**Background**

Research and hospital laboratories want one machine to carry test tubes, bottles and small instruments between benches and to load equipment there. We need a mobile manipulator: a six-axis collaborative arm with a two-finger gripper, on a self-driving base. It works indoors among staff, on level floors and short ramps, and is exposed to dust and light splashes.

**Goals**

- Carry 5 kg at the tool mounting face, at any reach, without tipping.
- With the tool pointing down over a 900 mm bench, reach 750 mm from the arm's vertical axis.
- Return to a taught point within 0.1 mm while the base stands still.
- Grip objects from thin sheet up to 90 mm wide between parallel faces.
- Drive at 1 m/s, climb 5 % ramps and turn on the spot in a 1.2 m corridor.
- Run the base for 10 hours between charges. The arm must work without a mains lead to the wall.
- Offer a work surface for a laptop, 800 to 950 mm above the floor.

**Constraints**

- Length at most 1,000 mm and width at most 700 mm, over anything that swings out. Mass at most 160 kg.
- Tool mounting face to ISO 9409-1-50-4-M6.
- No more than 48 V in the moving arm.
- People must be detected all round the base. Stop functions to category 3, PL d.
- 50 machines a year. This is a premium product, but the volume pays for patterns and simple forms only, not for steel moulds.
- The maker is a robot builder with a machining and sheet-metal shop. Its deburring drum takes no long pieces.

**Design reasoning**

**Getting over the bench**

The 900 mm bench sets the layout. With the fingers shut, the hand is 197 mm long from the tool face and another 99.6 mm to the wrist, so the wrist must stand about 1,197 mm above the floor. Links of 425 and 392.2 mm give 817 mm from shoulder to wrist, and the wrist adds 99.7 mm forward.

The simplest machine bolts the arm straight onto the 352 mm high base. The shoulder is then at 527 mm and has to lift the wrist by 670 mm: √(817² − 670²) + 100 = 570 mm of reach. That fails the 750 mm. On a deck at 872 mm the shoulder is at 1,046 mm, and the same sum gives 900 mm. The deck also becomes the laptop's table.

A welded stand would carry this, but every laboratory adds trays and sensors, and each would need new holes. I use 30 mm slotted aluminium profile, 460 x 780 mm in plan. The arm's control box is 456 mm wide and fills the rear of the frame, so there is no room for rear posts. The deck overhangs the middle posts by 285 mm there and carries little more than the laptop. The arm stands at the front, between two pairs of posts.

The frame's load must not pass through the plastic cover. Four 40 mm square steel posts rise from the chassis deck and end in tapped pads, which stand in windows of the cover. Steel sleeves carry the M10 bolts' clamping force through the profile, whose slot lips would otherwise take it.

**Keeping six wheels on the floor**

Two driven wheels at one end with casters at the other would be simple. But with the axle 290 mm from the middle, the far corner sweeps a radius of 769 mm, too much for a 1.2 m corridor. With the axle in the middle the radius is 503 mm, so the machine turns within 1,006 mm. That means four casters, and six wheels on a rigid chassis lose drive at the first dip.

Each drive wheel therefore hangs on a trailing arm of bent 4 mm sheet. The spring gives 2.45 N/mm x 63 mm = 154 N, and its lever of 198 to 140 mm makes that 218 N at the wheel. With the motor's weight I expect 280 N. The wheel can drop 15 mm; the foot of a 5 % ramp asks 7.3 mm.

On that ramp the 160 kg allowed need 78 N, or 2.45 N m at each 125 mm wheel before rolling drag. The gearmotors give 11 N m lasting. At 1,008 degrees a second they make 1.1 m/s.

Every newton on the drive wheels is taken from the casters, which keep the machine from rocking. They keep at least 970 N. When they trail inward they stand 165 mm from the centreline, which gives 160 N m. I estimate that the arm with 5 kg at full reach asks 122 N m. That holds, but only if the arm is gentle, so its safety settings limit it to 1 m/s and 1 m/s² there. An emergency stop is harsher, and without ballast only 23 N m would be left for it. A 9.3 kg steel block, bolted under the chassis deck behind the drive wheels, adds 15 N m; a much heavier one would take the mass that the splash guards need. The brakes must slip before a stop adds 160 - 122 = 38 N m, yet hold the 112 N m that the loaded arm asks of the shoulder. That slip has to be worked out and tested.

**Six joints from two sizes**

Full reach is 817 mm to the wrist and √(99.7² + 99.6²) = 141 mm on to the tool face, 958 mm in all. Planetary gearboxes are cheaper, but 3 arc minutes of backlash make 0.8 mm there. Strain wave reducers of 101:1 avoid this. They have a hollow centre, so power and bus leads run inside the arm, through 15 mm and 8 mm bores, and the joints can turn 360 degrees each way, except the elbow, whose range ends where the links would meet.

The shoulder decides the large size. Load and gripper ask 5.7 x 9.81 x 0.958 = 54 N m, and with the arm's own weight I estimate 112 N m. The motor gives 1.6 x 101 x 0.72 = 116 N m lasting, and the reducer bears 140. One size serves base, shoulder and elbow; a small one with 14 N m lasting serves the three wrists. Two sizes for six joints mean fewer patterns and spares, although the first wrist joint needs a longer housing.

At the first wrist joint, 5 kg at the tool face asks 5 x 9.81 x 0.141 = 6.9 N m, plus about 3 for the hand.

Each joint has an absolute encoder on the output and an optical disc on the rotor. The brake is a six-armed star on the rotor, caught by a sprung pin. It catches within 60/101 = 0.6 degrees of the joint, about 10 mm at full reach.

The joint housings are A356, sand-cast round one core and milled only at their three openings. Milling them from solid would turn most of each block into chips. Walls are 4.5 and 4 mm. Spigots with radial screws join the modules, and a rubber band covers the heads. The links are 6061 tubes, bonded and dowelled to turned ends. The caps are printed in nylon, which needs no mould, and sit on foam gaskets.

**A hand that shuts small**

Jaws on a straight slide need a guide as long as the opening plus two carriages, roughly 140 mm for a 90 mm grip, open or shut. I use two parallelogram linkages with 57 mm links, in a body 85 mm wide. They open to 106 mm. The price is that the tips draw back by 30 mm as they open, which the controller must correct.

One servo drives two meshing gears, so both fingers move alike. Its peak, 18.5 N m at the gears, is shared by two links and could give 9.25/0.057 = 160 N a finger when they are nearly shut, and twice that wide open. Fingers caught between the pads may take 140 N by ISO/TS 15066. With the links 61.5 degrees out, that allows 2 x 140 x 0.057 x cos 61.5° = 7.6 N m at the gears, so the servo's own limit is set to 7 N m. Each pad then presses with 61 N nearly shut and 129 N wide open. To hold 5 kg with 61 N, the pads need a friction of 49/122 = 0.4, to be tested. The force of the closing pads has to be measured, as the motor's momentum adds to it. Gears are case-hardened steel; body and links are milled 6061.

**Two supplies and one stop circuit**

The base has a 24 V 60 Ah battery; 40 Ah, or 960 Wh, would fall short of ten hours even standing still. An inverter on it could feed the arm, but the base needs the 1,440 Wh for itself. The arm's control box also wants 230 V. So a bought 1.5 kWh power station rides in the frame and feeds control box and laptop; the arm itself gets 48 V.

Two 270 degree laser scanners hang at opposite corners and look out through a slot all round the base, between the skirts' shelf and the cover's rim. They and two stop buttons act on a safety PLC with two contactors in series. The base drives only with the arm parked.

The gripper's lead runs outside, tied along the arm. That keeps the hand exchangeable, but the lead allows only half a turn each way.

**Building fifty a year**

Chassis pieces are S235, laser-cut or sawn, some of them bent, and welded together. Skirts and top cover are vacuum-formed ABS on simple forms. Profiles and the chassis deck are too long for the drum and the ballast is too heavy, so the mill breaks their exposed edges.

The order is: chassis, ballast, wheels, electrics, skirts and cover; then the frame with its boxes and table; then the arm, joint by joint from the foot. Each joint is built aside. For service, three screws open a cap and show the drive board, and two M4 screws free the gripper's body from its neck, though the servo's short lead still joins them. The base is harder to service: its top cover lifts off only after the frame above it has been unbolted and hoisted away.

**Where it stands against the brief**

In the model that follows the brake stars sit on rings that can slip, but the slip torque isn't set, and the splash guards aren't drawn yet. Both hold up its release for safety, and so do the tests of tipping and of the closing pads' force.

- 5 kg at the tool face: not shown yet at the shoulder, where only 4 N m are to spare and the 112 N m is an estimate. The arm has to be weighed and the motor's heating tested; if it falls short, the large joints need a stronger motor. Against rocking it is met by calculation, with 38 N m to spare, before any emergency stop. In such a stop it is missed until the brakes' slip is worked out. Held at the fingertips in the worst pose, 5 kg alone, without the hand's own weight, asks 14.5 N m of the first wrist joint, over its lasting 14. It also brings the shoulder to about 120 N m, over its 116. Such loads must be lighter or brief.
- Reach: met, 900 mm.
- 0.1 mm repeatability: to be tested.
- Grip: met, 0 to 106 mm.
- Speed: met, 1.1 m/s. Ramp: met, 2.45 of 11 N m at each wheel.
- Turning: met, 1,006 mm.
- 10 hours: met by calculation standing still, not shown yet with driving. Computer, router, PLC, lights, scanners and contactors draw 97 W at their ratings, so 1,440 Wh lasts 14.8 hours standing still, where 960 Wh would last 9.9. Over ten hours that leaves 1,440/10 - 97 = 47 W on average for driving and losses. At 2 % rolling drag and 70 % efficiency, driving at 1 m/s takes 154 x 9.81 x 0.02/0.7 = 43 W, and the base stands while the arm works. Driving without a pause would leave only 4 W for the regulator's losses and the cameras, so the share of driving has to be worked out. The real average is to be tested, with an aged battery too. The battery's neighbours leave it no more than 7 litres, which is within reach of lithium packs. Arm without a mains lead: met; how long it runs is to be tested too.
- Work surface: met, 872 mm.
- Size: met, 890 mm long and 580 mm wide, or 607 mm with casters swung outward on both sides.
- Mass: about 154 kg of the 160 allowed, of which the frame's 24 kg is an estimate. The splash guards may add 6 kg. Until they are drawn and the frame is weighed, the limit isn't shown to be kept.
- Tool face: met, four M6 on a 50 mm circle with a 31.5 mm recess. 48 V: met at the control box's output; joints that brake feed current back, so the box must be shown to hold the voltage there.
- Detection all round and PL d: laid out for it, to be assessed.
- Dust and splashes: missed. The arm's joints are sealed, to be tested. The boxes in the open frame are not protected, and the scanners' slot leaves the base partly open. A spill could bring 230 V to someone's hand, so the frame needs a drip tray under the deck and vented panels with filter mats at the sides and front, clear of the control box's grilles and the leads, and the base needs guards behind the scanners' beams; cooling has to be tested.
- Cost: not costed.

design.py (build123d, millimetres) builds the pieces and their assembly, and ends with product, the parts list, where each made piece names the folder of its shop programs. Its other words: bodies: what moves as one, the first standing still; joins: how the copies of a body hold; joints: a tree, each at 0 in the pose drawn; stops: copies that meet at the end of a range; loops: pins that close a linkage; couples: gears, screws, belts and cables; rolls: how it runs on the floor; springs: their two ends; cables: drawn only; order: each copy with the way it comes from, and how far; show: about six seconds of the product at work; along: threaded on before the wire is fixed; yearly: how many are made in a year; spec: the ratings, loads, sizes and flows of such a product; drives: what moves each axis; tools: tool points with their payload. Part 1 of 4:

FILE: design.py
"""Mobile manipulator: a six-axis cobot with a two-finger gripper, on a profile frame, on a differential-drive base."""

import math
from types import SimpleNamespace as Sizes

from build123d import *


# ---------------------------------------------------------------- pose
BASE_TURN, UPPER_LEAN, FORE_RISE, FINGER_ANGLE = 3, 50, 1, 14
CASTER_SWIVELS = (150, 20, 90, 90)

# ---------------------------------------------------------------- arm
SHOULDER_HEIGHT, UPPER_ARM, FOREARM = 162.5, 425, 392.2
WRIST_SIDE, WRIST_OFFSET, FLANGE_OFFSET = 133.3, 99.7, 99.6
GAP, FIT, WIDE_FIT, TIGHT = 0.5, 0.03, 0.1, 0.01  # running gap, play of a small and of a large spigot, interference of a bearing's seat
PRESS = 0.02  # a pin's hole under its nominal size
LEAD, SINK, STRETCH = 0.5, 0.2, 1.015  # lead-in, depth of a countersunk head, stretch of a rubber band
EDGE_BREAK = 0.3  # on the cut edges of the chassis deck, the arm plate and the profiles

# A coupling is a spigot in a collar, held by radial screws under a rubber band.
BIG = Sizes(name="Large", spigot=105, rim=91, collar=113, band=117, depth=11, at=5.5, screw=4, length=10, count=10)
MID = Sizes(name="Forearm", spigot=88, rim=74, collar=96, band=100, depth=11, at=5.5, screw=4, length=10, count=10)
WEE = Sizes(name="Small", spigot=69, rim=56, collar=74.4, band=77.4, depth=8.8, at=4.3, screw=3, length=8, count=8)

# A joint module: z runs from the housing's output end to the cap, the branch points to +x. Inside sizes
LARGE = Sizes(
    name="Large", coupling=BIG, r=59, wall=4.5, out=65, top=75, branch=72.5, branch_r=57.5, blend=7, rim=47, slant=17, crown=19,
    seal_d=112, seal_h=3, gear_size=25, gear_d=110, gear_z=(3, 8, 28), ring_d=85, cup_d=62, wave_z=(7, 19),
    outer_pcd=102, inner_pcd=77, screw=4, outer_count=12, inner_count=16, outer_screw=30, inner_screw=12, ledge_z=(32, 41), ledge_d=92,
    can_d=90, can_top=81, plate_d=87, plate_h=3, stator=(85, 52), stator_z=(39, 71), rotor_z=(42, 68),
    bearing="6805", bearing_size=(25, 28.8, 37, 7), shaft_bore=20, bush_d=21, shaft_d=28, hub_press=0.03, tube=(18, 1.5),
    solenoid=(14, 16, 14), pin_r=33, solenoid_ears=12, solenoid_screw=3, star_r=35.5, star_t=2, encoder_d=40,
    pillar_r=40, pillars=(25, 20), board_d=98, notch=(42, 28), lead_r=35, plug_r=41.5, out_r=39, power_d=4,
    grams=(700, 480, 150, 540, 130), motor_torque=1.6, gear_torque=140, peak=150, rated=115)
SMALL = Sizes(
    name="Small", coupling=WEE, r=39, wall=4, out=46, top=57, branch=WRIST_OFFSET - 46 - GAP, branch_r=38, blend=7, rim=31, slant=20, crown=12,
    seal_d=74, seal_h=2.5, gear_size=14, gear_d=70, gear_z=(2, 6, 18), ring_d=50, cup_d=35, wave_z=(5, 13),
    outer_pcd=64, inner_pcd=44, screw=3, outer_count=6, inner_count=8, outer_screw=20, inner_screw=10, ledge_z=(21, 28), ledge_d=56,
    can_d=55, can_top=56, plate_d=52, plate_h=2, stator=(50, 30), stator_z=(26, 48), rotor_z=(28, 46),
    bearing="6802", bearing_size=(15, 17.9, 24, 5), shaft_bore=11, bush_d=12, shaft_d=17.5, hub_press=0.022, tube=(10, 1),
    solenoid=(10, 12, 9), pin_r=18, solenoid_ears=9, solenoid_screw=2, star_r=19.3, star_t=1.5, encoder_d=26,
    pillar_r=23, pillars=(20, 15), board_d=64, notch=(24, 20), lead_r=20, plug_r=26, out_r=24, power_d=3,
    grams=(200, 130, 40, 150, 40), motor_torque=0.3, gear_torque=14, peak=28, rated=14)
# Lasting torque: a large motor gives 1.6 x 101 x 0.72 = 116 N m at the joint, and its reducer bears 140. The level arm with 5 kg asks up to 112 of the shoulder.
for size in (LARGE, SMALL):
    size.front_bearing = size.gear_z[2] + 1
    size.rear_bearing = size.stator_z[1] + 2
    size.star_z = size.can_top + size.solenoid[2] + 1
    size.encoder_z = size.star_z + size.star_t + 1
    size.board_z = size.can_top + size.pillars[0]
    size.shaft_top = size.board_z - 2.5
    size.shaft_end = size.bearing_size[0] - 1
WRIST_1_EXTRA = 27
LONG = Sizes(**{**vars(SMALL), "out": SMALL.out + WRIST_1_EXTRA, "pillars": (SMALL.pillars[0], SMALL.pillars[1] + WRIST_1_EXTRA)})
RATIO, JOINT_SPEED = 101, 180
BOARD_T, CAP_WALL, CAP_FLOOR, FLANGE_WEB = 1.6, 2.5, 3, -2
PILOT_H, BUSH_L, BUSH_PLAY, RING_SLOT = 1.5, 8, 0.1, (2, 3)  # the reducer's pilot; the steady bush and its play once pressed in; the slot that keys the output encoder
GASKET_T, GASKET_GAP, CAP_PLAY, CAP_LIP = 2, 1.4, 0.7, 1.5  # the foam is squeezed by 30 %
PILLAR_START, SOLENOID_ANGLE, LEAD_ANGLE, LEAD_HOLE, THERMISTOR_ANGLE, THERMISTOR_HOLE = 60, 120, 240, 5, 205, 3
POWER_OUT_ANGLE, BUS_OUT_ANGLE, BOARD_TURN = 88, 149, 90 - LEAD_ANGLE  # sockets on the drive board, whose y points to the motor's lead
CAP_RIBS = (-6, 6)
CAP_ROWS = [(0, 0), (0.35, 0.06), (0.62, 0.15), (0.8, 0.27), (0.92, 0.47), (0.98, 0.72), (1, 1)]  # share of the height, share of the crown
UPPER_SIDE = LARGE.branch + GAP + LARGE.out
FORE_SIDE = WRIST_SIDE - SMALL.branch - GAP - LONG.out
ELBOW_RISE, ELBOW_BRANCH, ELBOW_R, ELBOW_BRANCH_R, ELBOW_WALL = LARGE.branch - FORE_SIDE, 69, 52, 49, 4.5
UPPER_TUBE_D, FORE_TUBE_D, TUBE_WALL, TUBE_LAP, LAP_WALL, BOND = 86, 75, 3, 25, 2.5, 0.1
LAP_PIN, LAP_PIN_AT = (4, 6), 8  # two dowels through each bonded lap set the link's twist
UPPER_CONE, FORE_CONE, SLEEVE_SHOULDER, TUBE_RING = 24, 22, 2, 14
UPPER_TUBE = UPPER_ARM - 2 * (LARGE.branch + UPPER_CONE)
FORE_TUBE = FOREARM - ELBOW_BRANCH - FORE_CONE - SLEEVE_SHOULDER - SMALL.branch
FOOT_D, FOOT_H, FOOT_FLANGE, FOOT_PCD, FOOT_BORE, FOOT_NOTCH = 149, SHOULDER_HEIGHT - LARGE.out - GAP, 10, 132, 100, 8.5
FOOT_DOWELS, FOOT_GLAND_Z, FOOT_GLAND_FACE = [(0, 60), (0, -60)], 30, 64
SENSOR_D, SENSOR_NECK, SENSOR_STEP, SENSOR_SEAT, SENSOR_END = 76, 70, 26, 34, 44
FLEXURE_D, FLEXURE_BORE, FLEXURE_HUB, FLEXURE_T, FLEXURE_PCD, HUB_PCD, SPOKE = 64, 47, 30, 6, 55, 19, 5
HUB_PILOT, HUB_PILOT_H, HUB_WAY, HUB_PIN_R, GAUGE, GAUGE_R = 26, 2.5, 6, 10, (3, 0.4), 19
TOOL_FACE = FLANGE_OFFSET - SMALL.out - GAP
TOOL_D, TOOL_PCD, TOOL_RECESS, TOOL_RECESS_H = 63, 50, 31.5, 6.2  # ISO 9409-1-50-4-M6
CONNECTOR_ANGLE, CONNECTOR_Z = 100, 17

# ---------------------------------------------------------------- gripper: z from the tool flange, fingers open along x
NECK_D, NECK_H, NECK_FLOOR, NECK_WAY, TONGUE = 62, 22, 8, 10, (40, 16, 9)
PALM = [(0, NECK_H, 0), (28, NECK_H, 16), (43, 46, 24), (41, 84, 12), (0, 84, 0)]
PALM_T, PALM_EDGE, PALM_PANEL, PALM_PANEL_DEPTH = 27, 8, ((-16, 16), (34, 60)), 0.5
GRIPPER_LEAD, GRIPPER_PLUG = 3.5, 26
INNER_PIVOT, OUTER_PIVOT, LINK, LINK_W, LINK_PLAY = (12, 68), (32, 52), 57, 18, 0.2
FINGER_RANGE, PAD_FACE, PAD, TIP_END, TIP_W, PLATE_T = (-3, 61.5), -9, (5, 26, 32), 72, 26, 3
MODULE, GEAR_TEETH, PINION_TEETH, GEAR_Y, BACKLASH = 1, 24, 14, (10, 20), 0.1
PINION_ANGLE = 252
PINION = tuple(p + MODULE * (GEAR_TEETH + PINION_TEETH) / 2 * f(math.radians(PINION_ANGLE)) for p, f in zip(INNER_PIVOT, (math.cos, math.sin)))
SERVO_X, SERVO_Y, SERVO_Z = (-21, 21), (-22, 9), (32.5, 58.5)
TONGUE_SCREWS, PALM_SCREWS, TIP_SCREWS = [(-12, 27.5), (12, 27.5)], [(-27, 39), (27, 39)], [(2, 14), (2, 24)]

# ---------------------------------------------------------------- base
BASE_L, BASE_W, BASE_H, CORNER_R, SHELL = 890, 580, 352, 75, 3
CORNER_X, CORNER_Y = BASE_W / 2 - CORNER_R, BASE_L / 2 - CORNER_R
# Sections of the shells: distance from the corners' centres, height, radius
COVER = [(CORNER_R, 210, 0), (70.5, 306, 8), (33, 322, 24), (22, BASE_H - 1, 6), (0, BASE_H - 1, 0)]
HULL = [(58, 48, 0), (66, 153, 16), (73, 163, 8), (73, 177, 6), (8, 190, 3), (8, 212, 0)]
RAIL_OUT, SKIRT_SCREW_Z = HULL[-1][0] - SHELL, 203
END_SWELL = 0.15  # the end skirts are formed from a thicker sheet
SIDE_FOOT, SIDE_ARCH, END_ARCH = 46, 14, 12  # the side skirts lean further in; the cover's rim rises toward the middle
SIDE_SKIRT = [(330, 212, 0), (330, 184, 10), (358, 176, 0), (358, 152, 4), (215, 146, 36), (190, 66, 24), (0, 44, 900), (-190, 66, 24), (-225, 140, 36), (1 - CORNER_Y, 158, 4), (1 - CORNER_Y, 194, 0), (-300, 194, 10), (-300, 212, 0)]
END_SKIRT = [(-178, 212, 0), (-178, 184, 10), (-200, 176, 0), (-200, 135, 4), (-170, 128, 20), (-95, 48, 22), (-55, 48, 30), (0, 58, 120), (55, 48, 30), (98, 48, 18), (112, 132, 40), (CORNER_X - 1, 146, 4), (CORNER_X - 1, 194, 0), (150, 194, 10), (150, 212, 0)]
SIDE_SCREWS, END_SCREWS = (-220, 0, 220), (-120, 0, 120)
RECESS_FLOOR, RECESS_HALF, RECESS_ANGLE, RECESS_TOP = 38, 30, 35, 148
CAMERA, CAMERA_AT, CAMERA_Z, CONTACT, CONTACT_Z = (25, 25, 90), 21, 100, (34, 26), (78, 126)
FRONT_SONARS, REAR_SONARS, SONAR_Z = (-140,), (-140, -40, 60), 128
DECK_Z, DECK_T, RAIL_T, SHEET_T, BEND_R = 151, 6, 5, 3, 3
DECK_TOP = DECK_Z + DECK_T
POST_X, POST_Y, POST, PAD_T, BAR, BAR_T = 165, 300, 40, 12, 30, 3  # spacing of the four M10 holes
FRAME_TOP = BASE_H - 1 - SHELL
SCANNER_X, SCANNER_Y, SCANNER_W, SCANNER_BACK, SCANNER_Z, SCANNER_SCREWS = 228, 383, 94, 55, (158, 304), [(28, 250), (28, 285)]
CORNER_PLATE_AT, CORNER_PLATE_W, CORNER_PLATE_TOP, BUTTON_Z, BUTTON_PITCH, MAGNET_Z, MAGNET_PITCH = 32, 74, 235, 207, 32, 172, 52
PANEL_PLAY, PANEL_NUT, BUTTON_BEHIND = 0.3, 4, 14
CASTER_PLATE = DECK_Z - 6
CASTER_X, CASTER_Y, CASTER_HOLES, CASTER_TRAIL, WHEEL_D, WHEEL_W, TRACK = 203, 290, (46, 46), 38, 125, 36, 445
DECK_X = 238  # half the deck's width
# Suspension: two trailing arms, mirror images, on low pivots. A wheel drops 15 (the foot of a 5 % slope asks 7.3) and rises 21
ARM_T, ARM_X, ARM_TOP, ARM_FOOT, ARM_WEB_Y, PIVOT_Y, PIVOT_Z, DROOP, BUMP = 4, (104, 200), 112, 34, (-156, 28), -140, 50, 6.2, 8.6
FORK_Y, BUSH_FLANGE, FORK_PLAY, BUFFER = (-172, -120), 0.9, 0.7, (25, 15)  # the play on each side takes up the tolerance of two bent channels
SPRING_X, SPRING_Y, SPRING_Z, SEAT, SEAT_T, SEAT_DEPTH, SEAT_SLOT = 172, 58, 70, 48, 10, 3, (19, 10, 2)
# 2.5 N/mm: with its own weight each drive wheel carries 280 N, and 200 N at full droop. With 5 kg in hand the casters keep 970 N, which is
# 160 N m against rocking sideways when they trail inward; at full reach the load asks 122.
SPRING_D, SPRING_WIRE, SPRING_COILS, SPRING_FREE, STOP_BOLT = 40, 3.2, 8.5, 144, 130
MOTOR_D, MOTOR_L, MOTOR_PCD, AXLE_D = 64, 180, 52, 17
ARM_MID = sum(ARM_X) / 2
BATTERY, BATTERY_Y, WELL_Z, BOX_T, BOX_FOOT = (160, 230, 190), -165, 50, 3, 24
BALLAST, BALLAST_AT, BALLAST_HOLES, BALLAST_SEAT = (150, 200, 40), (0, 235), (126, 160), 6  # between the rear casters, clear of their swing
BOX_SCREWS = [(x * 97, BATTERY_Y + y * 80) for x in (-1, 1) for y in (-1, 1)]
PANEL, PANEL_AT, PANEL_HOLES = (110, 56), (60, POST_Y - POST / 2 - 28), {"Antenna socket": (-36, 10), "USB socket": (-4, 24), "Stop socket": (30, 24)}
INTERFACE, INTERFACE_AT, INTERFACE_HOLES, INTERFACE_PLUG_Y = (100, 70), (0, 315), (90, 60), -27
INTERFACE_PLUGS = {"supply": -35, "lights": -22, "sonars": -7, "CAN": 8, "button": 21, "speaker": 33}
UNITS = {
    "Motor controller": ((140, 120, 25), [(0, 30)], 450, "black aluminium", "two-channel brushless motor controller 24 V 2 x 30 A with encoder inputs"),
    "Computer": ((115, 111, 50), [(0, 190)], 650, "aluminium", "mini computer 24 V 35 W"),
    "Router": ((90, 110, 28), [(-150, 170)], 250, "white plastic", "dual-band router 24 V 7 W"),
    "Safety PLC": ((68, 120, 96), [(155, 130)], 550, "yellow plastic", "safety PLC 24 V 5 W, category 3 PL d"),
    "Regulator": ((77, 189, 36), [(-165, -130)], 800, "zinc steel", "DC-DC regulator 24 V 150 W with surge protector and latching relay"),
    "Safety contactor": ((70, 45, 85), [(165, -125), (165, -220)], 480, "light grey plastic", "safety contactor 100 A DC with mirror contact, coil 24 V 5 W"),
    "Charge relay": ((40, 24, 40), [(-32, -305)], 90, "black plastic", "normally open DC relay 50 A, coil 24 V 2 W"),
    "Breakers": ((90, 24, 70), [(-90, -340)], 520, "white plastic", "five DC circuit breakers 63 A, 40 A, 16 A, 10 A, 3 A that reset when the supply is switched off"),
    "Loudspeaker": ((56, 24, 56), [(85, -340)], 120, "black plastic", "loudspeaker 8 ohm 5 W in a case"),
}
EAR, FUSE, FUSE_AT = 6, (30, 50, 20), (-62, -30)  # the main fuse stands on the battery box
DECK_WAY_D, DECK_WAYS = 24, [(-88, 100), (88, 100), (0, -330), (-85, 350)]

# ---------------------------------------------------------------- frame of 30 mm profile with 8 mm slots
GRID, SLOT, LIP, SLOT_DEPTH, CORE = 30, 8.2, 2.2, 9, 6.8
FRAME_W, FRAME_L, POST_H = 460, 780, 430
RAIL_TOP = BASE_H + GRID
BEAM_Z = RAIL_TOP + POST_H
TABLE_Z = BEAM_Z + 2 * GRID
SIDE_X, END_Y, SPAN = (FRAME_W - GRID) / 2, (FRAME_L - GRID) / 2, FRAME_W - 2 * GRID
MID_POST_Y, CARRIER_X, CARRIER_L = 75, (-27, 135), 480
CROSS_Y = (-END_Y, -POST_Y, -190, MID_POST_Y, POST_Y, END_Y)
PANEL_CELLS, PANEL_COUNT = 4, 6
PANEL_Y = [(k - (PANEL_COUNT - 1) / 2) * PANEL_CELLS * GRID for k in range(PANEL_COUNT)]
PANEL_CORES = (-1.5 * GRID, 1.5 * GRID)
BRACKET, BRACKET_W, BRACKET_T, BRACKET_HOLE = 28, 20, 4.5, 15
ARM_AT, ARM_PLATE, ARM_PLATE_SCREWS, ARM_EARTH = (10, -210), (160, 176, 12), [(136, 150), (136, 90), (76, 150)], (10, 0)
FRAME_SLEEVE = (14, 26, 3, 0.3)  # hole, flange, its thickness, and a nip that outlasts the profile's tolerance
MARKERS = [(-118, -165), (111, -315), (150, -225)]
GRILLE_Z, GRILLE_SCREWS, VENT_Z, VENT_SCREWS, DOOR_LOCKS = 228, (134, 134), 140, (170, 122), [(x, 160) for x in (-200, 200)]
CABINET, CABINET_Y, CABINET_Z, DOOR_T, CABINET_SCREWS = (456, 232, 320), 240, 445, 28, (-95, 95)
CABINET_SEAM, CABINET_RIVETS = 108, [(y, z) for y in (-95, 0, 95) for z in (30, 118)]
STATION_ENDS, STATION_LID, STATION_FLAP = 48, 248, (-75, 0)  # seams of the power station's case
STATION, STATION_AT, OUTLET = (264, 356, 296), (sum(CARRIER_X) / 2, -172), (45, 140)
MAT, MAT_Y, LAPTOP, LAPTOP_AT, HUB_AT = (450, 250, 2), 263, (320, 215, 17), (-45, 278), (-70, 88)
STOP_X, STOP_Y, STOP_BOX_H = -130, -260, 30  # one stop button at the rear, one on the far side beside the arm

PITCH = {2: 0.4, 2.5: 0.45, 3: 0.5, 4: 0.7, 5: 0.8, 6: 1, 8: 1.25, 10: 1.5, 16: 1.5, 22: 1, 24: 1}
CLEAR = {2: 2.4, 3: 3.4, 4: 4.5, 5: 5.5, 6: 6.6, 8: 9, 10: 10.5}
ON_FLOOR = (Align.CENTER, Align.CENTER, Align.MIN)
HANGING = (Align.CENTER, Align.CENTER, Align.MAX)
FLIP = Rot(180, 0, 0)
CUT = Mode.SUBTRACT
X, Y, Z = Vector(1, 0, 0), Vector(0, 1, 0), Vector(0, 0, 1)


# ================================================================ sketches and features
def sin(degrees):
    return math.sin(math.radians(degrees))


def cos(degrees):
    return math.cos(math.radians(degrees))


def tan(degrees):
    return math.tan(math.radians(degrees))


def outline(points, plane=Plane.XY, chamfers=False):
    """A face through points (u, v); a third number rounds that corner, or chamfers it."""
    edges, corners = [], []
    for k, point in enumerate(points):
        before, here, after = (Vector(*points[(k + i) % len(points)][:2]) for i in (-1, 0, 1))
        size = point[2] if len(point) > 2 else 0
        back, on = (before - here).normalized(), (after - here).normalized()
        half = back.get_angle(on) / 2
        leg = size if chamfers or not size else size / tan(half)
        corners.append((here + back * leg, here + on * leg))
        if size and chamfers:
            edges.append(Edge.make_line(*corners[-1]))
        elif size:
            edges.append(Edge.make_three_point_arc(corners[-1][0], here + (back + on).normalized() * (size / sin(half) - size), corners[-1][1]))
    edges += [Edge.make_line(a[1], b[0]) for a, b in zip(corners, corners[1:] + corners[:1]) if (a[1] - b[0]).length > 1e-6]
    face = Face(Wire(edges))
    return plane * (face if face.normal_at().Z > 0 else -face)


def half_section(points):
    """The half section (radius, z, chamfer) of a round piece."""
    return outline(points, Plane.XZ, chamfers=True)


def annulus(outside, bore, z0, z1, lead=0):
    return half_section([(bore / 2, z0, lead), (outside / 2, z0, lead), (outside / 2, z1, lead), (bore / 2, z1, lead)])


def both_sides(points):
    """An outline from its right half, which starts and ends on the centre line."""
    return [*points[1:-1], *((-p[0], *p[1:]) for p in points[-2:0:-1])]


def inset(points, t):
    """The line (u, v, radius) moved by t to its left, with its radii kept concentric."""
    ways = [(Vector(*b[:2]) - Vector(*a[:2])).normalized() for a, b in zip(points, points[1:])]
    moved = []
    for point, a, b in zip(points, ways[:1] + ways, ways + ways[-1:]):
        shift = (Z.cross(a) + Z.cross(b)) * (t / (1 + a.dot(b)))
        moved.append((point[0] + shift.X, point[1] + shift.Y, point[2] and point[2] - math.copysign(t, a.cross(b).Z)))
    return moved


def strip(points, t, plane=Plane.XY):
    """The section of a sheet of thickness t that lies to the left of a line."""
    return outline([*points, *inset(points, t)[::-1]], plane)


def frame(origin, z, x):
    return Location(Plane(origin, x_dir=x, z_dir=z))


def spot(place, x=0, y=0, z=0):
    return (place * Pos(x, y, z)).position


def way_of(place, x=0, y=0, z=1):
    return spot(place, x, y, z) - place.position


def circle_of(count, pcd, z, start=0, down=False):
    """Places on a pitch circle; each looks up, or down."""
    return [Rot(0, 0, start + k * 360 / count) * Pos(pcd / 2, 0, z) * (FLIP if down else Pos()) for k in range(count)]


def radial(coupling, d, z):
    """The places of a coupling's screws on the diameter d."""
    return [Rot(0, 0, (k + 0.5) * 360 / coupling.count) * Pos(d / 2, 0, z) * Rot(0, 90, 0) for k in range(coupling.count)]


def grid_of(pitch, z=0):
    return [Pos(x * pitch[0] / 2, y * pitch[1] / 2, z) for x in (-1, 1) for y in (-1, 1)]


def under(places, depth):
    return [place * Pos(0, 0, -depth) for place in places]


def sink(places, points):
    tool = Solid.revolve(half_section([(0, points[0][1]), *points, (0, points[-1][1])]), 360, Axis.Z)
    add([place * tool for place in places], mode=CUT)


def drill(places, d, depth, above=0):
    """Holes that start at each place and go down its z."""
    sink(places, [(d / 2, above), (d / 2, -depth)])


def tap(places, d, depth, blind=False, above=0):
    """Tapped holes at the major diameter; a blind one is drilled three pitches deeper."""
    core = (d - PITCH[d]) / 2
    sink(places, [(d / 2, above), (d / 2, -depth), *([(core, -depth), (core, -depth - 3 * PITCH[d])] if blind else [])])


def countersink(places, d, depth):
    """For ISO 10642, whose head is 2.24 d across."""
    head = 1.12 * d + SINK
    sink(places, [(head + 0.1, 0.1), (CLEAR[d] / 2, CLEAR[d] / 2 - head), (CLEAR[d] / 2, -depth)])


def counterbore(places, d, head, head_depth, depth):
    sink(places, [(head / 2, 0), (head / 2, -head_depth), (CLEAR[d] / 2, -head_depth), (CLEAR[d] / 2, -depth)])


def block(xs, ys, zs, radius=0, mode=Mode.ADD):
    """A box between limits, with its upright edges rounded."""
    extrude(outline([(xs[0], ys[0], radius), (xs[1], ys[0], radius), (xs[1], ys[1], radius), (xs[0], ys[1], radius)], Plane.XY.offset(min(zs))), abs(zs[1] - zs[0]), mode=mode)


def rod(d, start, end, mode=Mode.ADD):
    way = Vector(end) - Vector(start)
    add(Solid.make_cylinder(d / 2, way.length, Plane(start, z_dir=way)), mode=mode)


def about(size, centre=0):
    return centre - size / 2, centre + size / 2


def across_y(y):
    """The plane of x and z at y; it extrudes toward -y."""
    return Plane.XZ.offset(-y)


def facing(x, y, z, way):
    return Location(Plane((x, y, z), z_dir=way))


def sleeve(outside, bore, z0, z1, lead=0):
    with BuildPart() as part:
        revolve(annulus(outside, bore, z0, z1, lead), Axis.Z)
    return part.part


def plate(points, t, holes=()):
    """A flat piece with holes (u, v, diameter)."""
    with BuildPart() as part:
        extrude(outline(points), t)
        for u, v, d in holes:
            drill([Pos(u, v, t)], d, t)
    return part.part


def oblong(us, vs, radius=0):
    return [(us[0], vs[0], radius), (us[1], vs[0], radius), (us[1], vs[1], radius), (us[0], vs[1], radius)]


# ================================================================ joint modules
def collar_profile(c):
    """The end of a collar, from its bore's shoulder round to the band's shoulder; the end lies at z = 0, the rest above."""
    return [(c.spigot / 2, c.depth), (c.spigot / 2, 0, LEAD), (c.collar / 2, 0), (c.collar / 2, c.depth)]


def collar(c, place):
    """Machines a collar on a casting."""
    outside = [(c.collar / 2, -10), (c.band, -10), (c.band, c.depth), (c.collar / 2, c.depth)]
    inside = [(0, 0), (c.spigot / 2 + LEAD, 0), (c.spigot / 2, LEAD), (c.spigot / 2, c.depth), (0, c.depth)]
    add([place * Solid.revolve(half_section(points), 360, Axis.Z) for points in (outside, inside)], mode=CUT)
    countersink([place * p for p in radial(c, c.collar, c.at)], c.screw, 6)


def branch_place(m):
    """The collar on a housing's branch; its z points into the housing."""
    return frame((m.branch, 0, m.out), -X, Z)


def rim_plane(m):
    return Plane((0, 0, m.out + m.rim), x_dir=(cos(m.slant), 0, sin(m.slant)), z_dir=(-sin(m.slant), 0, cos(m.slant)))


def housing_skin(m, stock=0):
    """Barrel and branch, blended."""
    with BuildPart() as part:
        with Locations(Pos(0, 0, -20) * Rot(0, 0, 180)):
            Cylinder(m.r, m.out + m.top + 40, align=ON_FLOOR)
        add(Solid.make_cylinder(m.branch_r, m.branch + 20, Plane((0, 0, m.out), x_dir=Y, z_dir=X)))
        fillet([e for e in part.edges() if e.geom_type not in (GeomType.LINE, GeomType.CIRCLE)], m.blend)
        for plane in (Plane.XY.offset(-stock).reverse(), Plane.YZ.offset(m.branch + stock), rim_plane(m).offset(stock)):
            split(bisect_by=plane, keep=Keep.BOTTOM)
    return part.part


def housing_room(m, past=5):
    """What the sand core leaves hollow; the reducer's seat is shut toward the branch."""
    seat, ledge, inside = m.gear_d / 2 - 2, m.ledge_d / 2 - 2, m.r - m.wall
    with BuildPart() as part:
        rod(m.coupling.spigot - 5, (0, 0, m.out), (m.branch + past, 0, m.out))
        rod(2 * m.r + 2, (0, 0, -past), (0, 0, m.ledge_z[1]), CUT)
        revolve(outline([(0, -past), (seat, -past), (seat, m.ledge_z[0] - 2, 1), (ledge, m.ledge_z[0] - 2), (ledge, m.ledge_z[1]), (inside, m.ledge_z[1], 1),
                         (inside, m.out + m.top + past), (0, m.out + m.top + past)], Plane.XZ.rotated((0, 0, 180))), Axis.Z)
    return part.part


def housing(m):
    with BuildPart() as part:
        add(housing_skin(m))
        add(housing_room(m), mode=CUT)
        sink([Pos()], [(m.seal_d / 2 + LEAD, 0), (m.seal_d / 2, LEAD), (m.seal_d / 2, m.seal_h), (m.gear_d / 2 + LEAD, m.seal_h), (m.gear_d / 2, m.seal_h + LEAD),
                       (m.gear_d / 2, m.ledge_z[0]), (m.ledge_d / 2, m.ledge_z[0]), (m.ledge_d / 2, m.ledge_z[1] + 0.5)])
        tap(outer_screws(m, m.ledge_z[0]), m.screw, m.ledge_z[1] - m.ledge_z[0] + 1)
        collar(m.coupling, branch_place(m))
    return part.part


def outer_screws(m, z):
    return circle_of(m.outer_count, m.outer_pcd, z, 180 / m.outer_count, down=True)


def inner_screws(m, z):
    return circle_of(m.inner_count, m.inner_pcd, z, down=True)


def pillar_places(m, z):
    return circle_of(3, 2 * m.pillar_r, z, PILLAR_START)


def pillar_top(m):
    return m.board_z + BOARD_T + m.pillars[1]


def solenoid_place(m):
    return Rot(0, 0, SOLENOID_ANGLE) * Pos(m.pin_r, 0, m.can_top)


def lead_holes(m):
    """In the motor can's lid, for the phases and for the winding's thermistor."""
    return [(Rot(0, 0, angle) * Pos(m.lead_r, 0, m.can_top), d) for angle, d in ((LEAD_ANGLE, LEAD_HOLE), (THERMISTOR_ANGLE, THERMISTOR_HOLE))]


def solenoid_screws(m):
    return [Pos(0, side * m.solenoid_ears, 0) for side in (-1, 1)]


def dome(m, wall):
    """Sections from the slanted rim up to the flat top."""
    low, sections = m.out + m.rim + GASKET_GAP / cos(m.slant) - (0.5 if wall else 0), []
    for rise, drawn_in in CAP_ROWS:
        tilt, r = math.degrees(math.atan(tan(m.slant) * (1 - rise))), m.r - wall - m.crown * drawn_in
        plane = Plane((0, 0, low + rise * (m.out + m.top - wall - low)), x_dir=(cos(tilt), 0, sin(tilt)), z_dir=(-sin(tilt), 0, cos(tilt)))
        sections.append(Wire([Edge.make_ellipse(r / cos(tilt) + 0.01, r, plane)]))
    return Solid.make_loft(sections)


def cap(m):
    top, seat = m.out + m.top, rim_plane(m).offset(GASKET_GAP)
    with BuildPart() as part:
        add(dome(m, 0))
        with BuildSketch(seat):
            Ellipse((m.r + 0.8) / cos(m.slant), m.r + 0.8)
        extrude(amount=3.5, dir=Z)  # the bead round the rim
        for y in CAP_RIBS if m is SMALL else ():  # on its long side
            add(dome(m, -0.7) & Solid.make_box(7, 1.6, 22, Plane((-m.r - 3.5, y - 0.8, m.out + m.rim - m.r * tan(m.slant) + 4))))
        add(dome(m, CAP_WALL), mode=CUT)
        lip = m.r - m.wall - CAP_PLAY
        for outside, height in ((m.r - 1, 2), (lip, -GASKET_GAP - 3)):  # the gasket's seat, and a lip that takes knocks off the pillars
            with BuildSketch(seat):
                Ellipse(outside / cos(m.slant), outside)
                Ellipse((lip - CAP_LIP) / cos(m.slant), lip - CAP_LIP, mode=CUT)
            extrude(amount=height, dir=Z)
        add([dome(m, 1) & (place * Solid.make_cylinder(5, 20)) for place in pillar_places(m, pillar_top(m))])
        counterbore(pillar_places(m, top), 3, 7, top - pillar_top(m) - CAP_FLOOR, 20)
    return part.part


def gasket(m):
    with BuildPart() as part:
        with BuildSketch():
            Ellipse(m.r / cos(m.slant), m.r)
            Ellipse((m.r - m.wall) / cos(m.slant), m.r - m.wall, mode=CUT)
        extrude(amount=GASKET_T)
    return part.part


def output_flange(m):
    c, face, end = m.coupling, m.gear_z[0], -GAP - m.coupling.depth
    pilot, bore = (m.cup_d + 1 - FIT) / 2, m.tube[0] / 2
    with BuildPart() as part:
        revolve(half_section([(bore, FLANGE_WEB, LEAD), (c.rim / 2, FLANGE_WEB), (c.rim / 2, end), ((c.spigot - WIDE_FIT) / 2, end, LEAD), ((c.spigot - WIDE_FIT) / 2, face, LEAD),
                              (pilot, face), (pilot, face + 2, LEAD), (bore, face + 2, LEAD)]), Axis.Z)
        drill(inner_screws(m, FLANGE_WEB), CLEAR[m.screw], face - FLANGE_WEB)
        tap(radial(c, c.spigot, -GAP - c.at), c.screw, 8)
    return part.part


def motor_can(m):
    """One bore takes the bearing plate and the reducer's pilot, and so centres the wave generator."""
    z0, seat, bearing, lip = m.gear_z[2], m.stator[0] / 2, (m.bearing_size[2] - TIGHT) / 2, m.rear_bearing + m.bearing_size[3] + 0.2
    shoulder = z0 + PILOT_H + m.plate_h
    with BuildPart() as part:
        revolve(half_section([(m.plate_d / 2, z0, 0.3), ((m.gear_d - WIDE_FIT) / 2, z0, LEAD), ((m.gear_d - WIDE_FIT) / 2, m.ledge_z[0], LEAD), (m.can_d / 2, m.ledge_z[0]), (m.can_d / 2, m.can_top, LEAD),
                              (bearing - 2, m.can_top), (bearing - 2, lip), (bearing, lip), (bearing, m.rear_bearing, 0.3), (seat - 1, m.rear_bearing), (seat - 1, m.stator_z[1]), (seat, m.stator_z[1]),
                              (seat, shoulder, 0.3), (m.plate_d / 2, shoulder)]), Axis.Z)
        wall = m.can_top - m.rear_bearing
        drill(outer_screws(m, z0), CLEAR[m.screw], m.ledge_z[0] - z0)
        tap(pillar_places(m, m.can_top), 3, wall + 1)
        tap([solenoid_place(m) * p for p in solenoid_screws(m)], m.solenoid_screw, wall)
        for place, d in lead_holes(m):
            drill([place], d, wall)
    return part.part


def bearing_plate(m):
    z0, seat, lip, top = m.gear_z[2], (m.bearing_size[2] - TIGHT) / 2, m.bearing_size[2] / 2 - 2, m.front_bearing + m.bearing_size[3]
    rim, low, high = (m.plate_d + TIGHT) / 2, z0 + PILOT_H, z0 + PILOT_H + m.plate_h
    with BuildPart() as part:
        revolve(half_section([(lip, z0), (seat + 2.5, z0), (seat + 2.5, low), (rim, low), (rim, high, 0.3), (seat + 2.5, high), (seat + 2.5, top, 0.3),
                              (seat, top, 0.3), (seat, m.front_bearing), (lip, m.front_bearing)]), Axis.Z)
    return part.part


def rotor_shaft(m, stock=0):
    """The seats of the bearings and of the wave generator are ground."""
    end, seat, middle, shoulder = m.shaft_end / 2, (m.bearing_size[0] + TIGHT) / 2 + stock, m.shaft_d / 2, m.front_bearing + m.bearing_size[3]
    with BuildPart() as part:
        revolve(half_section([(m.shaft_bore / 2, m.wave_z[0]), (end + stock, m.wave_z[0], 0.3 + stock), (end + stock, m.wave_z[1]), (seat, m.wave_z[1], 0.3), (seat, shoulder), (middle, shoulder, 0.3),
                              (middle, m.rear_bearing, 0.3), (seat, m.rear_bearing), (seat, m.star_z, 0.2 + stock), (end, m.star_z), (end, m.shaft_top, 0.3),
                              (m.bush_d / 2, m.shaft_top, 0.3), (m.bush_d / 2, m.shaft_top - BUSH_L), (m.shaft_bore / 2, m.shaft_top - BUSH_L)]), Axis.Z)
    return part.part


def brake_star(m):
    """Six arms; the solenoid's pin drops between them."""
    root, half = m.pin_r - 3.5, m.star_r / 9
    arm = [(math.sqrt(root**2 - half**2), -half, 1), (m.star_r - 0.2, -half, 1), (m.star_r - 0.2, half, 1), (math.sqrt(root**2 - half**2), half, 1)]
    points = [(u * cos(a) - v * sin(a), u * sin(a) + v * cos(a), r) for a in range(30, 390, 60) for u, v, r in arm]
    return plate(points, m.star_t, [(0, 0, m.shaft_end + 1)])


def board_notch(m):
    """Toward the branch, for the leads that come in."""
    floor, width = m.notch
    return Rot(0, 0, BOARD_TURN) * outline(oblong((floor, m.board_d), about(width), 2))


def drive_board(m):
    with BuildPart() as part:
        revolve(annulus(m.board_d, m.tube[0] + 2, 0, BOARD_T), Axis.Z)
        extrude(board_notch(m), BOARD_T, mode=CUT)
        drill([Rot(0, 0, BOARD_TURN) * p for p in pillar_places(m, BOARD_T)], 3.2, BOARD_T)
    return part.part


def tube_top(m):
    return m.board_z + BOARD_T + 5.4


def output_tube(m):
    """Ground; the slot in its end keys the output encoder."""
    length = tube_top(m) - FLANGE_WEB
    with BuildPart() as part:
        revolve(annulus(m.tube[0] - BUSH_PLAY, m.tube[0] - 2 * m.tube[1], 0, length), Axis.Z)
        block((0, m.tube[0]), about(RING_SLOT[0]), (length - RING_SLOT[1], length), mode=CUT)
    return part.part


def lip_seal(m):
    """Its thin lip lies greased on the hard-anodised output flange, 0.1 tight; its rim is pressed into the housing."""
    rim, flange, tip = m.seal_d / 2 + 0.1, (m.coupling.spigot - WIDE_FIT) / 2, m.gear_z[0] - LEAD
    with BuildPart() as part:
        revolve(half_section([(flange + 0.6, 0), (rim, 0), (rim, m.seal_h, 0.3), (rim - 0.9, m.seal_h), (rim - 0.9, 0.5), (flange + 0.85, 0.5), (flange + 0.3, tip), (flange - 0.1, tip - 0.2)]), Axis.Z)
    return part.part


def band(c):
    return sleeve(c.band, round(c.collar / STRETCH, 1), 0, c.depth)


def roller_track(m, play):
    """The vee of the crossed rollers, between the reducer's rings."""
    r, z, size = m.ring_d / 2 + play, m.gear_z[2] - m.gear_size * 0.4, m.gear_size / 8
    return [(r, z - size), (r - size, z), (r, z + size)]


def flexspline(m):
    """The reducer's outer ring with the flexspline's hat, and the pilot for the motor."""
    _, z0, z1 = m.gear_z
    bore, cup, pilot = m.ring_d / 2 + 0.05, m.cup_d / 2, (m.plate_d - TIGHT) / 2
    with BuildPart() as part:
        revolve(half_section([(bore, z0), (m.gear_d / 2, z0), (m.gear_d / 2, z1, LEAD), (pilot, z1), (pilot, z1 + PILOT_H - 0.1, 0.3), (pilot - 3, z1 + PILOT_H - 0.1), (pilot - 3, z1),
                              (cup - 0.6, z1), (cup - 0.6, m.wave_z[0] + 0.5), (cup, m.wave_z[0] + 0.5), (cup, z1 - 1), (bore, z1 - 1), *roller_track(m, 0.05)[::-1]]), Axis.Z)
        drill(outer_screws(m, z0), CLEAR[m.screw], z1 - z0)
    return part.part


def circular_spline(m):
    """The reducer's output ring."""
    z0, z1, bore = m.gear_z[0], m.gear_z[2] - 1.5, (m.cup_d + 1) / 2
    with BuildPart() as part:
        revolve(half_section([(bore, z0, 0.3), (m.ring_d / 2, z0), *roller_track(m, 0), (m.ring_d / 2, z1), (bore, z1)]), Axis.Z)
        drill(inner_screws(m, z0), m.screw, m.screw * 2 + 1)
    return part.part


def wave_generator(m):
    return sleeve(m.cup_d - 1.3, m.shaft_end - m.hub_press, *m.wave_z, 0.3)


def stator(m):
    """The laminations, between the ends of the windings."""
    (outside, bore), (z0, z1), (a, b) = (d / 2 for d in m.stator), m.stator_z, m.rotor_z
    with BuildPart() as part:
        revolve(half_section([(bore, a), (bore + 1.5, a), (bore + 1.5, z0, 1), (outside - 1.5, z0, 1), (outside - 1.5, a), (outside - 0.02, a), (outside - 0.02, z1),
                              (bore + 1.5, z1, 1), (bore + 1.5, b), (bore, b)]), Axis.Z)
    return part.part


def rotor(m):
    return sleeve(m.stator[1] - 1, m.shaft_d + 0.05, *m.rotor_z)


def inner_ring(m):
    bore, outside, _, width = m.bearing_size
    return sleeve(outside, bore, 0, width)


def outer_ring(m):
    _, bore, outside, width = m.bearing_size
    with BuildPart() as part:
        revolve(half_section([(bore / 2 + 1.7, 0), (outside / 2, 0), (outside / 2, width), (bore / 2 + 1.7, width), (bore / 2 + 1.7, width - 0.3),
                              (bore / 2 + 0.05, width - 0.3), (bore / 2 + 0.05, 0.3), (bore / 2 + 1.7, 0.3)]), Axis.Z)
    return part.part


def solenoid(m):
    """Drawn with its pin pulled in, as it is while the arm has power."""
    length, width, height = m.solenoid
    with BuildPart() as part:
        block(about(length), about(width), (0, height - 1), 1)
        block(about(2 * m.solenoid_screw + 1), about(2 * (m.solenoid_ears + m.solenoid_screw)), (0, 2), 1)
        rod(m.solenoid_screw + 1, (0, 0, 0), (0, 0, height + 0.5))
        drill(under(solenoid_screws(m), -2), CLEAR[m.solenoid_screw], 2)
    return part.part


def tolerance_ring(m):
    """Grips the brake star, and lets it slip when the pin catches it at speed."""
    return sleeve(m.shaft_end + 1.08, m.shaft_end - 0.08, m.star_z, m.encoder_z)


def motor_encoder(m):
    """A reflective code disc with an index: it has no field to disturb the output encoder."""
    return sleeve(m.encoder_d, m.shaft_end + 0.05, m.encoder_z, m.shaft_top, 0.3)


def output_encoder(m):
    """It pulls off the tube, so that the drive board can be changed; its lug brings it back to the same angle and height."""
    top, low = tube_top(m), tube_top(m) - RING_SLOT[1]
    with BuildPart() as part:
        revolve(annulus(m.tube[0] + 12, m.tube[0] - BUSH_PLAY - 0.05, low, top), Axis.Z)
        block((m.tube[0] / 2 - m.tube[1] + 0.2, m.tube[0] / 2), about(RING_SLOT[0] - TIGHT), (low, top))
    return part.part


def steady_bush(m):
    """Its bore closes by the press, to the tube's nominal size."""
    return sleeve(m.bush_d + FIT, m.tube[0] + FIT, m.shaft_top - BUSH_L, m.shaft_top, 0.2)


def pillar(length, stud=5):
    with BuildPart() as part:
        with BuildSketch():
            RegularPolygon(2.75, 6, major_radius=False, rotation=30)
        extrude(amount=length)
        Cylinder(1.5, stud, align=HANGING)
        drill([Pos(0, 0, length)], 3, 7)
    return part.part


def make_large_housing():
    return housing(LARGE)


def make_large_cap():
    return cap(LARGE)


def make_large_gasket():
    return gasket(LARGE)


def make_large_output_flange():
    return output_flange(LARGE)


def make_large_motor_can():
    return motor_can(LARGE)


def make_large_bearing_plate():
    return bearing_plate(LARGE)


def make_large_rotor_shaft():
    return rotor_shaft(LARGE)


def make_large_brake_star():
    return brake_star(LARGE)


def make_large_drive_board():
    return drive_board(LARGE)


def make_large_output_tube():
    return output_tube(LARGE)


def make_large_band():
    return band(LARGE.coupling)


def make_small_housing():
    return housing(SMALL)


def make_small_cap():
    return cap(SMALL)


def make_small_gasket():
    return gasket(SMALL)


def make_small_output_flange():
    return output_flange(SMALL)


def make_small_motor_can():
    return motor_can(SMALL)


def make_small_bearing_plate():
    return bearing_plate(SMALL)


def make_small_rotor_shaft():
    return rotor_shaft(SMALL)


def make_small_brake_star():
    return brake_star(SMALL)


def make_small_drive_board():
    return drive_board(SMALL)


def make_small_output_tube():
    return output_tube(SMALL)


def make_small_band():
    return band(SMALL.coupling)


def make_wrist_housing():
    return housing(LONG)


def make_forearm_band():
    return band(MID)


# ================================================================ foot, tubes and elbow
FOOT_COLLAR = Pos(0, 0, FOOT_H) * FLIP
FOOT_GLAND = facing(FOOT_GLAND_FACE, 0, FOOT_GLAND_Z, X)
ELBOW_COLLAR = frame((ELBOW_BRANCH, 0, ELBOW_RISE), -X, Z)


def foot_blank():
    with BuildPart() as part:
        revolve(half_section([(FOOT_BORE / 2, 0, LEAD), (FOOT_D / 2, 0, LEAD), (FOOT_D / 2, FOOT_FLANGE), (BIG.collar / 2 + 0.8, FOOT_H - BIG.depth),
                              *((r, FOOT_H - z, *c) for r, z, *c in collar_profile(BIG)[::-1]), (FOOT_BORE / 2, FOOT_H - BIG.depth)]), Axis.Z)
    return part.part


def foot_notch():
    """The scallop over a bolt, open to the outside."""
    tip, flare = FOOT_PCD / 2 - FOOT_NOTCH / sin(30), 40
    return [(tip, 0, FOOT_NOTCH), (tip + flare, -flare * tan(30)), (tip + flare, flare * tan(30))]


def make_foot():
    with BuildPart() as part:
        add(foot_blank())
        for place in circle_of(4, 0, FOOT_FLANGE, 45):
            extrude(place * outline(foot_notch()), FOOT_H, mode=CUT)
        drill(circle_of(4, FOOT_PCD, FOOT_FLANGE, 45), 8.5, FOOT_FLANGE)
        drill([Pos(*FOOT_DOWELS[0], 0) * FLIP], 8, 9)
        with BuildSketch():
            with Locations(FOOT_DOWELS[1]):
                SlotOverall(10, 8 + FIT, rotation=90)
        extrude(amount=9, mode=CUT)
        drill(under([FOOT_GLAND], -15), 25, 15)
        tap([FOOT_GLAND], 16, 18)
        countersink([FOOT_COLLAR * p for p in radial(BIG, BIG.collar, BIG.at)], BIG.screw, 6)
    return part.part


def lap_d(tube_d):
    return tube_d - 2 * LAP_WALL - BOND


def lap_pins(d, z):
    return [facing(side * d / 2, 0, z, X * side) for side in (-1, 1)]


def tube_pins(d, length):
    return [*lap_pins(d, LAP_PIN_AT), *lap_pins(d, length - LAP_PIN_AT)]


def tube_end(c, tube_d, cone):
    """A spigot, a cone, and a sleeve that is bonded into the tube."""
    lap, shoulder = lap_d(tube_d) / 2, c.band / 2 - 1
    with BuildPart() as part:
        revolve(half_section([(c.rim / 2, -c.depth + 0.2), ((c.spigot - WIDE_FIT) / 2, -c.depth + 0.2, LEAD), ((c.spigot - WIDE_FIT) / 2, 0), (shoulder, 0), (shoulder, 4), (tube_d / 2 + 2, cone),
                              (lap, cone), (lap, cone + TUBE_LAP, LEAD), (lap - 3, cone + TUBE_LAP), (lap - 3, cone - 3), (c.rim / 2, 2)]), Axis.Z)
        tap(radial(c, c.spigot, -c.at), c.screw, 8)
        drill(lap_pins(2 * lap, cone + LAP_PIN_AT), LAP_PIN[0] - PRESS, 4)
    return part.part


def make_upper_tube_end():
    return tube_end(BIG, UPPER_TUBE_D, UPPER_CONE)


def make_forearm_tube_end():
    return tube_end(MID, FORE_TUBE_D, FORE_CONE)


def make_wrist_sleeve():
    lap, spigot, end = lap_d(FORE_TUBE_D) / 2, (WEE.spigot - WIDE_FIT) / 2, SLEEVE_SHOULDER + TUBE_LAP
    with BuildPart() as part:
        revolve(half_section([(WEE.rim / 2, 0.2 - WEE.depth), (spigot, 0.2 - WEE.depth, LEAD), (spigot, 0), (FORE_TUBE_D / 2, 0), (FORE_TUBE_D / 2, SLEEVE_SHOULDER), (lap, SLEEVE_SHOULDER),
                              (lap, end, LEAD), (lap - 3, end), (lap - 3, 5), (WEE.rim / 2, 0)]), Axis.Z)
        tap(radial(WEE, WEE.spigot, -WEE.at), WEE.screw, 8)
        drill(lap_pins(2 * lap, SLEEVE_SHOULDER + LAP_PIN_AT), LAP_PIN[0] - PRESS, 4)
    return part.part


def arm_tube(d, length):
    """Both ends are bored for their laps."""
    bore, seat, depth = d / 2 - TUBE_WALL, d / 2 - LAP_WALL, TUBE_LAP + 1
    with BuildPart() as part:
        revolve(half_section([(seat, 0, LEAD), (d / 2, 0), (d / 2, length), (seat, length, LEAD), (seat, length - depth), (bore, length - depth), (bore, depth), (seat, depth)]), Axis.Z)
        drill(tube_pins(d, length), LAP_PIN[0] - PRESS, 4)
    return part.part


def make_upper_tube():
    return arm_tube(UPPER_TUBE_D, UPPER_TUBE)


def make_forearm_tube():
    return arm_tube(FORE_TUBE_D, FORE_TUBE)


def make_upper_tube_ring():
    return sleeve(UPPER_TUBE_D + 4, UPPER_TUBE_D, 0, TUBE_RING)


def make_forearm_tube_ring():
    return sleeve(FORE_TUBE_D + 4, FORE_TUBE_D, 0, TUBE_RING)


def make_cable_tie(d):
    """Round a diameter d and the gripper's lead, which lies on it at +x"""
    with BuildPart() as part:
        with BuildSketch(Plane.XY.offset(-2)):
            for t, mode in ((0.8, Mode.ADD), (0, CUT)):
                r, small, far = d / 2 + t, GRIPPER_LEAD / 2 + t, (d + GRIPPER_LEAD) / 2
                a = math.degrees(math.acos((r - small) / far))
                with BuildLine():
                    hug = ThreePointArc((r * cos(a), r * sin(a)), (-r, 0), (r * cos(a), -r * sin(a)))
                    over = ThreePointArc((far + small * cos(a), -small * sin(a)), (far + small, 0), (far + small * cos(a), small * sin(a)))
                    Line(hug @ 1, over @ 0)
                    Line(over @ 1, hug @ 0)
                make_face(mode=mode)
        extrude(amount=4)
    return part.part


def elbow_body(mouth, r, branch_r, blend, past):
    """A cone that closes in a dome, and the branch to the forearm."""
    with BuildPart() as part:
        with BuildSketch(Plane.XZ.rotated((0, 0, 180))):
            with BuildLine():
                Polyline((0, ELBOW_RISE + r), (0, -past), (mouth, -past), (mouth, BIG.depth + 1))
                Spline((mouth, BIG.depth + 1), (r, ELBOW_RISE), (r * cos(45), ELBOW_RISE + r * sin(45)), (0, ELBOW_RISE + r), tangents=((0, 1), (-1, 0)))
            make_face()
        revolve(axis=Axis.Z)
        add(Solid.make_cylinder(branch_r, ELBOW_BRANCH + past + 15, Plane((0, 0, ELBOW_RISE), x_dir=Y, z_dir=X)))
        if blend:
            fillet([e for e in part.edges() if e.geom_type not in (GeomType.LINE, GeomType.CIRCLE) and e.center().X > 1], blend)
        split(bisect_by=Plane.YZ.offset(ELBOW_BRANCH + past), keep=Keep.BOTTOM)
    return part.part


def elbow_skin(stock=0):
    return elbow_body(LARGE.branch_r, ELBOW_R, ELBOW_BRANCH_R, 4, stock)


def elbow_room(past=5):
    return elbow_body(BIG.spigot / 2 - 2.5, ELBOW_R - ELBOW_WALL, MID.spigot / 2 - 2.5, 0, past)


def make_elbow():
    with BuildPart() as part:
        add(elbow_skin())
        add(elbow_room(), mode=CUT)
        collar(BIG, Pos())
        collar(MID, ELBOW_COLLAR)
    return part.part


# ================================================================ wrist sensor and tool flange
CONNECTOR = Rot(0, 0, CONNECTOR_ANGLE) * Pos(SENSOR_D / 2, 0, CONNECTOR_Z) * Rot(0, 90, 0)

def make_sensor_housing():
    with BuildPart() as part:
        revolve(half_section([*collar_profile(WEE), (SENSOR_D / 2, WEE.depth), (SENSOR_D / 2, SENSOR_STEP), (SENSOR_NECK / 2, SENSOR_STEP), (SENSOR_NECK / 2, SENSOR_END, LEAD),
                              (FLEXURE_D / 2, SENSOR_END, LEAD), (FLEXURE_D / 2, SENSOR_SEAT), (FLEXURE_BORE / 2, SENSOR_SEAT), (FLEXURE_BORE / 2, SENSOR_STEP + 1),
                              (FLEXURE_D / 2, SENSOR_STEP + 1), (FLEXURE_D / 2, WEE.depth)]), Axis.Z)
        tap(circle_of(6, FLEXURE_PCD, SENSOR_SEAT, 30), 3, SENSOR_SEAT - SENSOR_STEP)
        tap([CONNECTOR], 8, 8)
        countersink(radial(WEE, WEE.collar, WEE.at), WEE.screw, 4)
    return part.part


HUB_FLOOR, TOOL_T = SENSOR_END - SENSOR_SEAT - HUB_PILOT_H, TOOL_FACE - SENSOR_END


def hub_pin(z):
    return Rot(0, 0, 45) * Pos(HUB_PIN_R, 0, z)


def flexure_blank():
    top = SENSOR_END - SENSOR_SEAT - GAP
    with BuildPart() as part:
        revolve(half_section([(HUB_WAY / 2, 0), ((FLEXURE_D - WIDE_FIT) / 2, 0, LEAD), ((FLEXURE_D - WIDE_FIT) / 2, FLEXURE_T), (FLEXURE_HUB / 2, FLEXURE_T),
                              (FLEXURE_HUB / 2, top, LEAD), (HUB_PILOT / 2, top, 0.3), (HUB_PILOT / 2, HUB_FLOOR), (HUB_WAY / 2, HUB_FLOOR)]), Axis.Z)
    return part.part


def make_sensor_flexure():
    """Hub and ring, joined by three spokes. A shear gauge on top of each reads its force round the axis, one on its flank its force along it: six signals."""
    with BuildPart() as part:
        add(flexure_blank())
        with BuildSketch() as windows:
            Circle(FLEXURE_BORE / 2)
            Circle(FLEXURE_HUB / 2 + 0.5, mode=CUT)
            with PolarLocations(FLEXURE_D / 4, 3):
                Rectangle(FLEXURE_D / 2, SPOKE, mode=CUT)
            fillet(windows.vertices(), 2.2)
        extrude(amount=FLEXURE_T, mode=CUT)
        drill(circle_of(6, FLEXURE_PCD, FLEXURE_T, 30), CLEAR[3], FLEXURE_T)
        tap(circle_of(4, HUB_PCD, HUB_FLOOR), 4, HUB_FLOOR)
        drill([hub_pin(HUB_FLOOR)], 4 - PRESS, HUB_FLOOR)
    return part.part


def tool_flange_blank():
    pilot = (HUB_PILOT - FIT) / 2
    with BuildPart() as part:
        revolve(half_section([(0, -HUB_PILOT_H), (pilot, -HUB_PILOT_H, LEAD), (pilot, 0), (TOOL_D / 2, 0, LEAD), (TOOL_D / 2, TOOL_T, LEAD), (0, TOOL_T)]), Axis.Z)
    return part.part


def make_tool_flange():
    """A pilot and a dowel locate it on the sensor's hub."""
    floor = TOOL_T - TOOL_RECESS_H
    with BuildPart() as part:
        add(tool_flange_blank())
        sink([Pos()], [(TOOL_RECESS / 2 + LEAD, TOOL_T), (TOOL_RECESS / 2, TOOL_T - LEAD), (TOOL_RECESS / 2, floor)])
        tap(circle_of(4, TOOL_PCD, TOOL_T, 45), 6, TOOL_T)
        drill([Pos(0, TOOL_PCD / 2, TOOL_T)], 6, TOOL_T)
        countersink(circle_of(4, HUB_PCD, floor), 4, floor + HUB_PILOT_H)
        drill([hub_pin(floor)], 4 + PRESS, floor + HUB_PILOT_H)
    return part.part


def make_flange_guard():
    bore, end = (SENSOR_NECK + 0.4) / 2, SENSOR_END - SENSOR_STEP
    with BuildPart() as part:
        revolve(outline([(bore, 0), (40, 0, 1.5), (40, 11, 6), (36, end + 3, 1.5), (TOOL_D / 2 + 0.6, end + 3), (TOOL_D / 2 + 0.6, end + 0.5), (bore, end + 0.5)], Plane.XZ), Axis.Z)
    return part.part


def make_strain_gauge():
    return plate(oblong(about(GAUGE[0]), about(GAUGE[0])), GAUGE[1])


def make_tool_module():
    with BuildPart() as part:
        Cylinder(FLEXURE_D / 2 - 7, 5, align=HANGING)
    return part.part


def make_tool_connector():
    with BuildPart() as part:
        revolve(half_section([(0, -6), (4, -6), (4, 0), (5.5, 0), (5.5, 6, 1), (0, 6)]), Axis.Z)
    return part.part


def make_gripper_socket():
    with BuildPart() as part:
        revolve(half_section([(0, -6), (4, -6), (4, 0), (5.5, 0), (5.5, 2), (4, 2), (4, 8, LEAD), (0, 8)]), Axis.Z)
    return part.part


def make_gripper_plug():
    with BuildPart() as part:
        revolve(half_section([(0, 8), (4, 8), (4, 2), (5.2, 2, LEAD), (5.2, 18), (3, GRIPPER_PLUG), (0, GRIPPER_PLUG)]), Axis.Z)
    return part.part


def make_cable_gland():
    with BuildPart() as part:
        revolve(half_section([(5, -8), (8, -8), (8, 0), (10.9, 0), (10.9, 3.5), (7.6, 3.5), (7.6, 5.5), (10.6, 5.5), (10.6, 25, 3), (5, 25)]), Axis.Z)
    return part.part


# ================================================================ gripper
NECK_CONNECTOR = facing(0, -NECK_D / 2, NECK_H / 2, -Y)
NECK_SCREWS = [Rot(0, 0, angle) * facing(NECK_D / 2, 0, NECK_H / 2, X) for angle in (0, 70, 110, 180)]
TONGUE_T = TONGUE[1] - FIT  # the body slides on, and two screws draw its cheeks tight
SLOT_HALF = LINK_W / 2 + LINK_PLAY
SHAFT_Y = (-SLOT_HALF - 7, GEAR_Y[1] + 5)
FINGER_OFFSET = (OUTER_PIVOT[0] - INNER_PIVOT[0], OUTER_PIVOT[1] - INNER_PIVOT[1])
TOOTH_PHASE = 90 / GEAR_TEETH  # a quarter pitch between a link and its gear's teeth, so that one gear serves both sides


def neck_blank():
    with BuildPart() as part:
        revolve(half_section([(NECK_WAY / 2, -4), ((TOOL_RECESS - FIT) / 2, -4, LEAD), ((TOOL_RECESS - FIT) / 2, 0), (NECK_D / 2, 0, LEAD), (NECK_D / 2, NECK_H + TONGUE[2]), (NECK_WAY / 2, NECK_H + TONGUE[2])]), Axis.Z)
    return part.part


def make_gripper_neck():
    with BuildPart() as part:
        add(neck_blank())
        with BuildSketch(Plane.XY.offset(NECK_H)):
            Circle(NECK_D)
            RectangleRounded(TONGUE[0], TONGUE_T, 1, mode=CUT)
        extrude(amount=TONGUE[2], mode=CUT)
        counterbore(circle_of(4, TOOL_PCD, NECK_H, 45), 6, 10.5, NECK_H - NECK_FLOOR, NECK_H)
        drill([Pos(0, TOOL_PCD / 2, 0) * FLIP], 6.1, 7)
        drill([facing(x, -TONGUE_T / 2, z, -Y) for x, z in TONGUE_SCREWS], CLEAR[4], TONGUE_T)
        tap(NECK_SCREWS, 3, 7, blind=True)
        tap([NECK_CONNECTOR], 8, 8)
        drill([NECK_CONNECTOR], 6.8, NECK_D / 2)
    return part.part
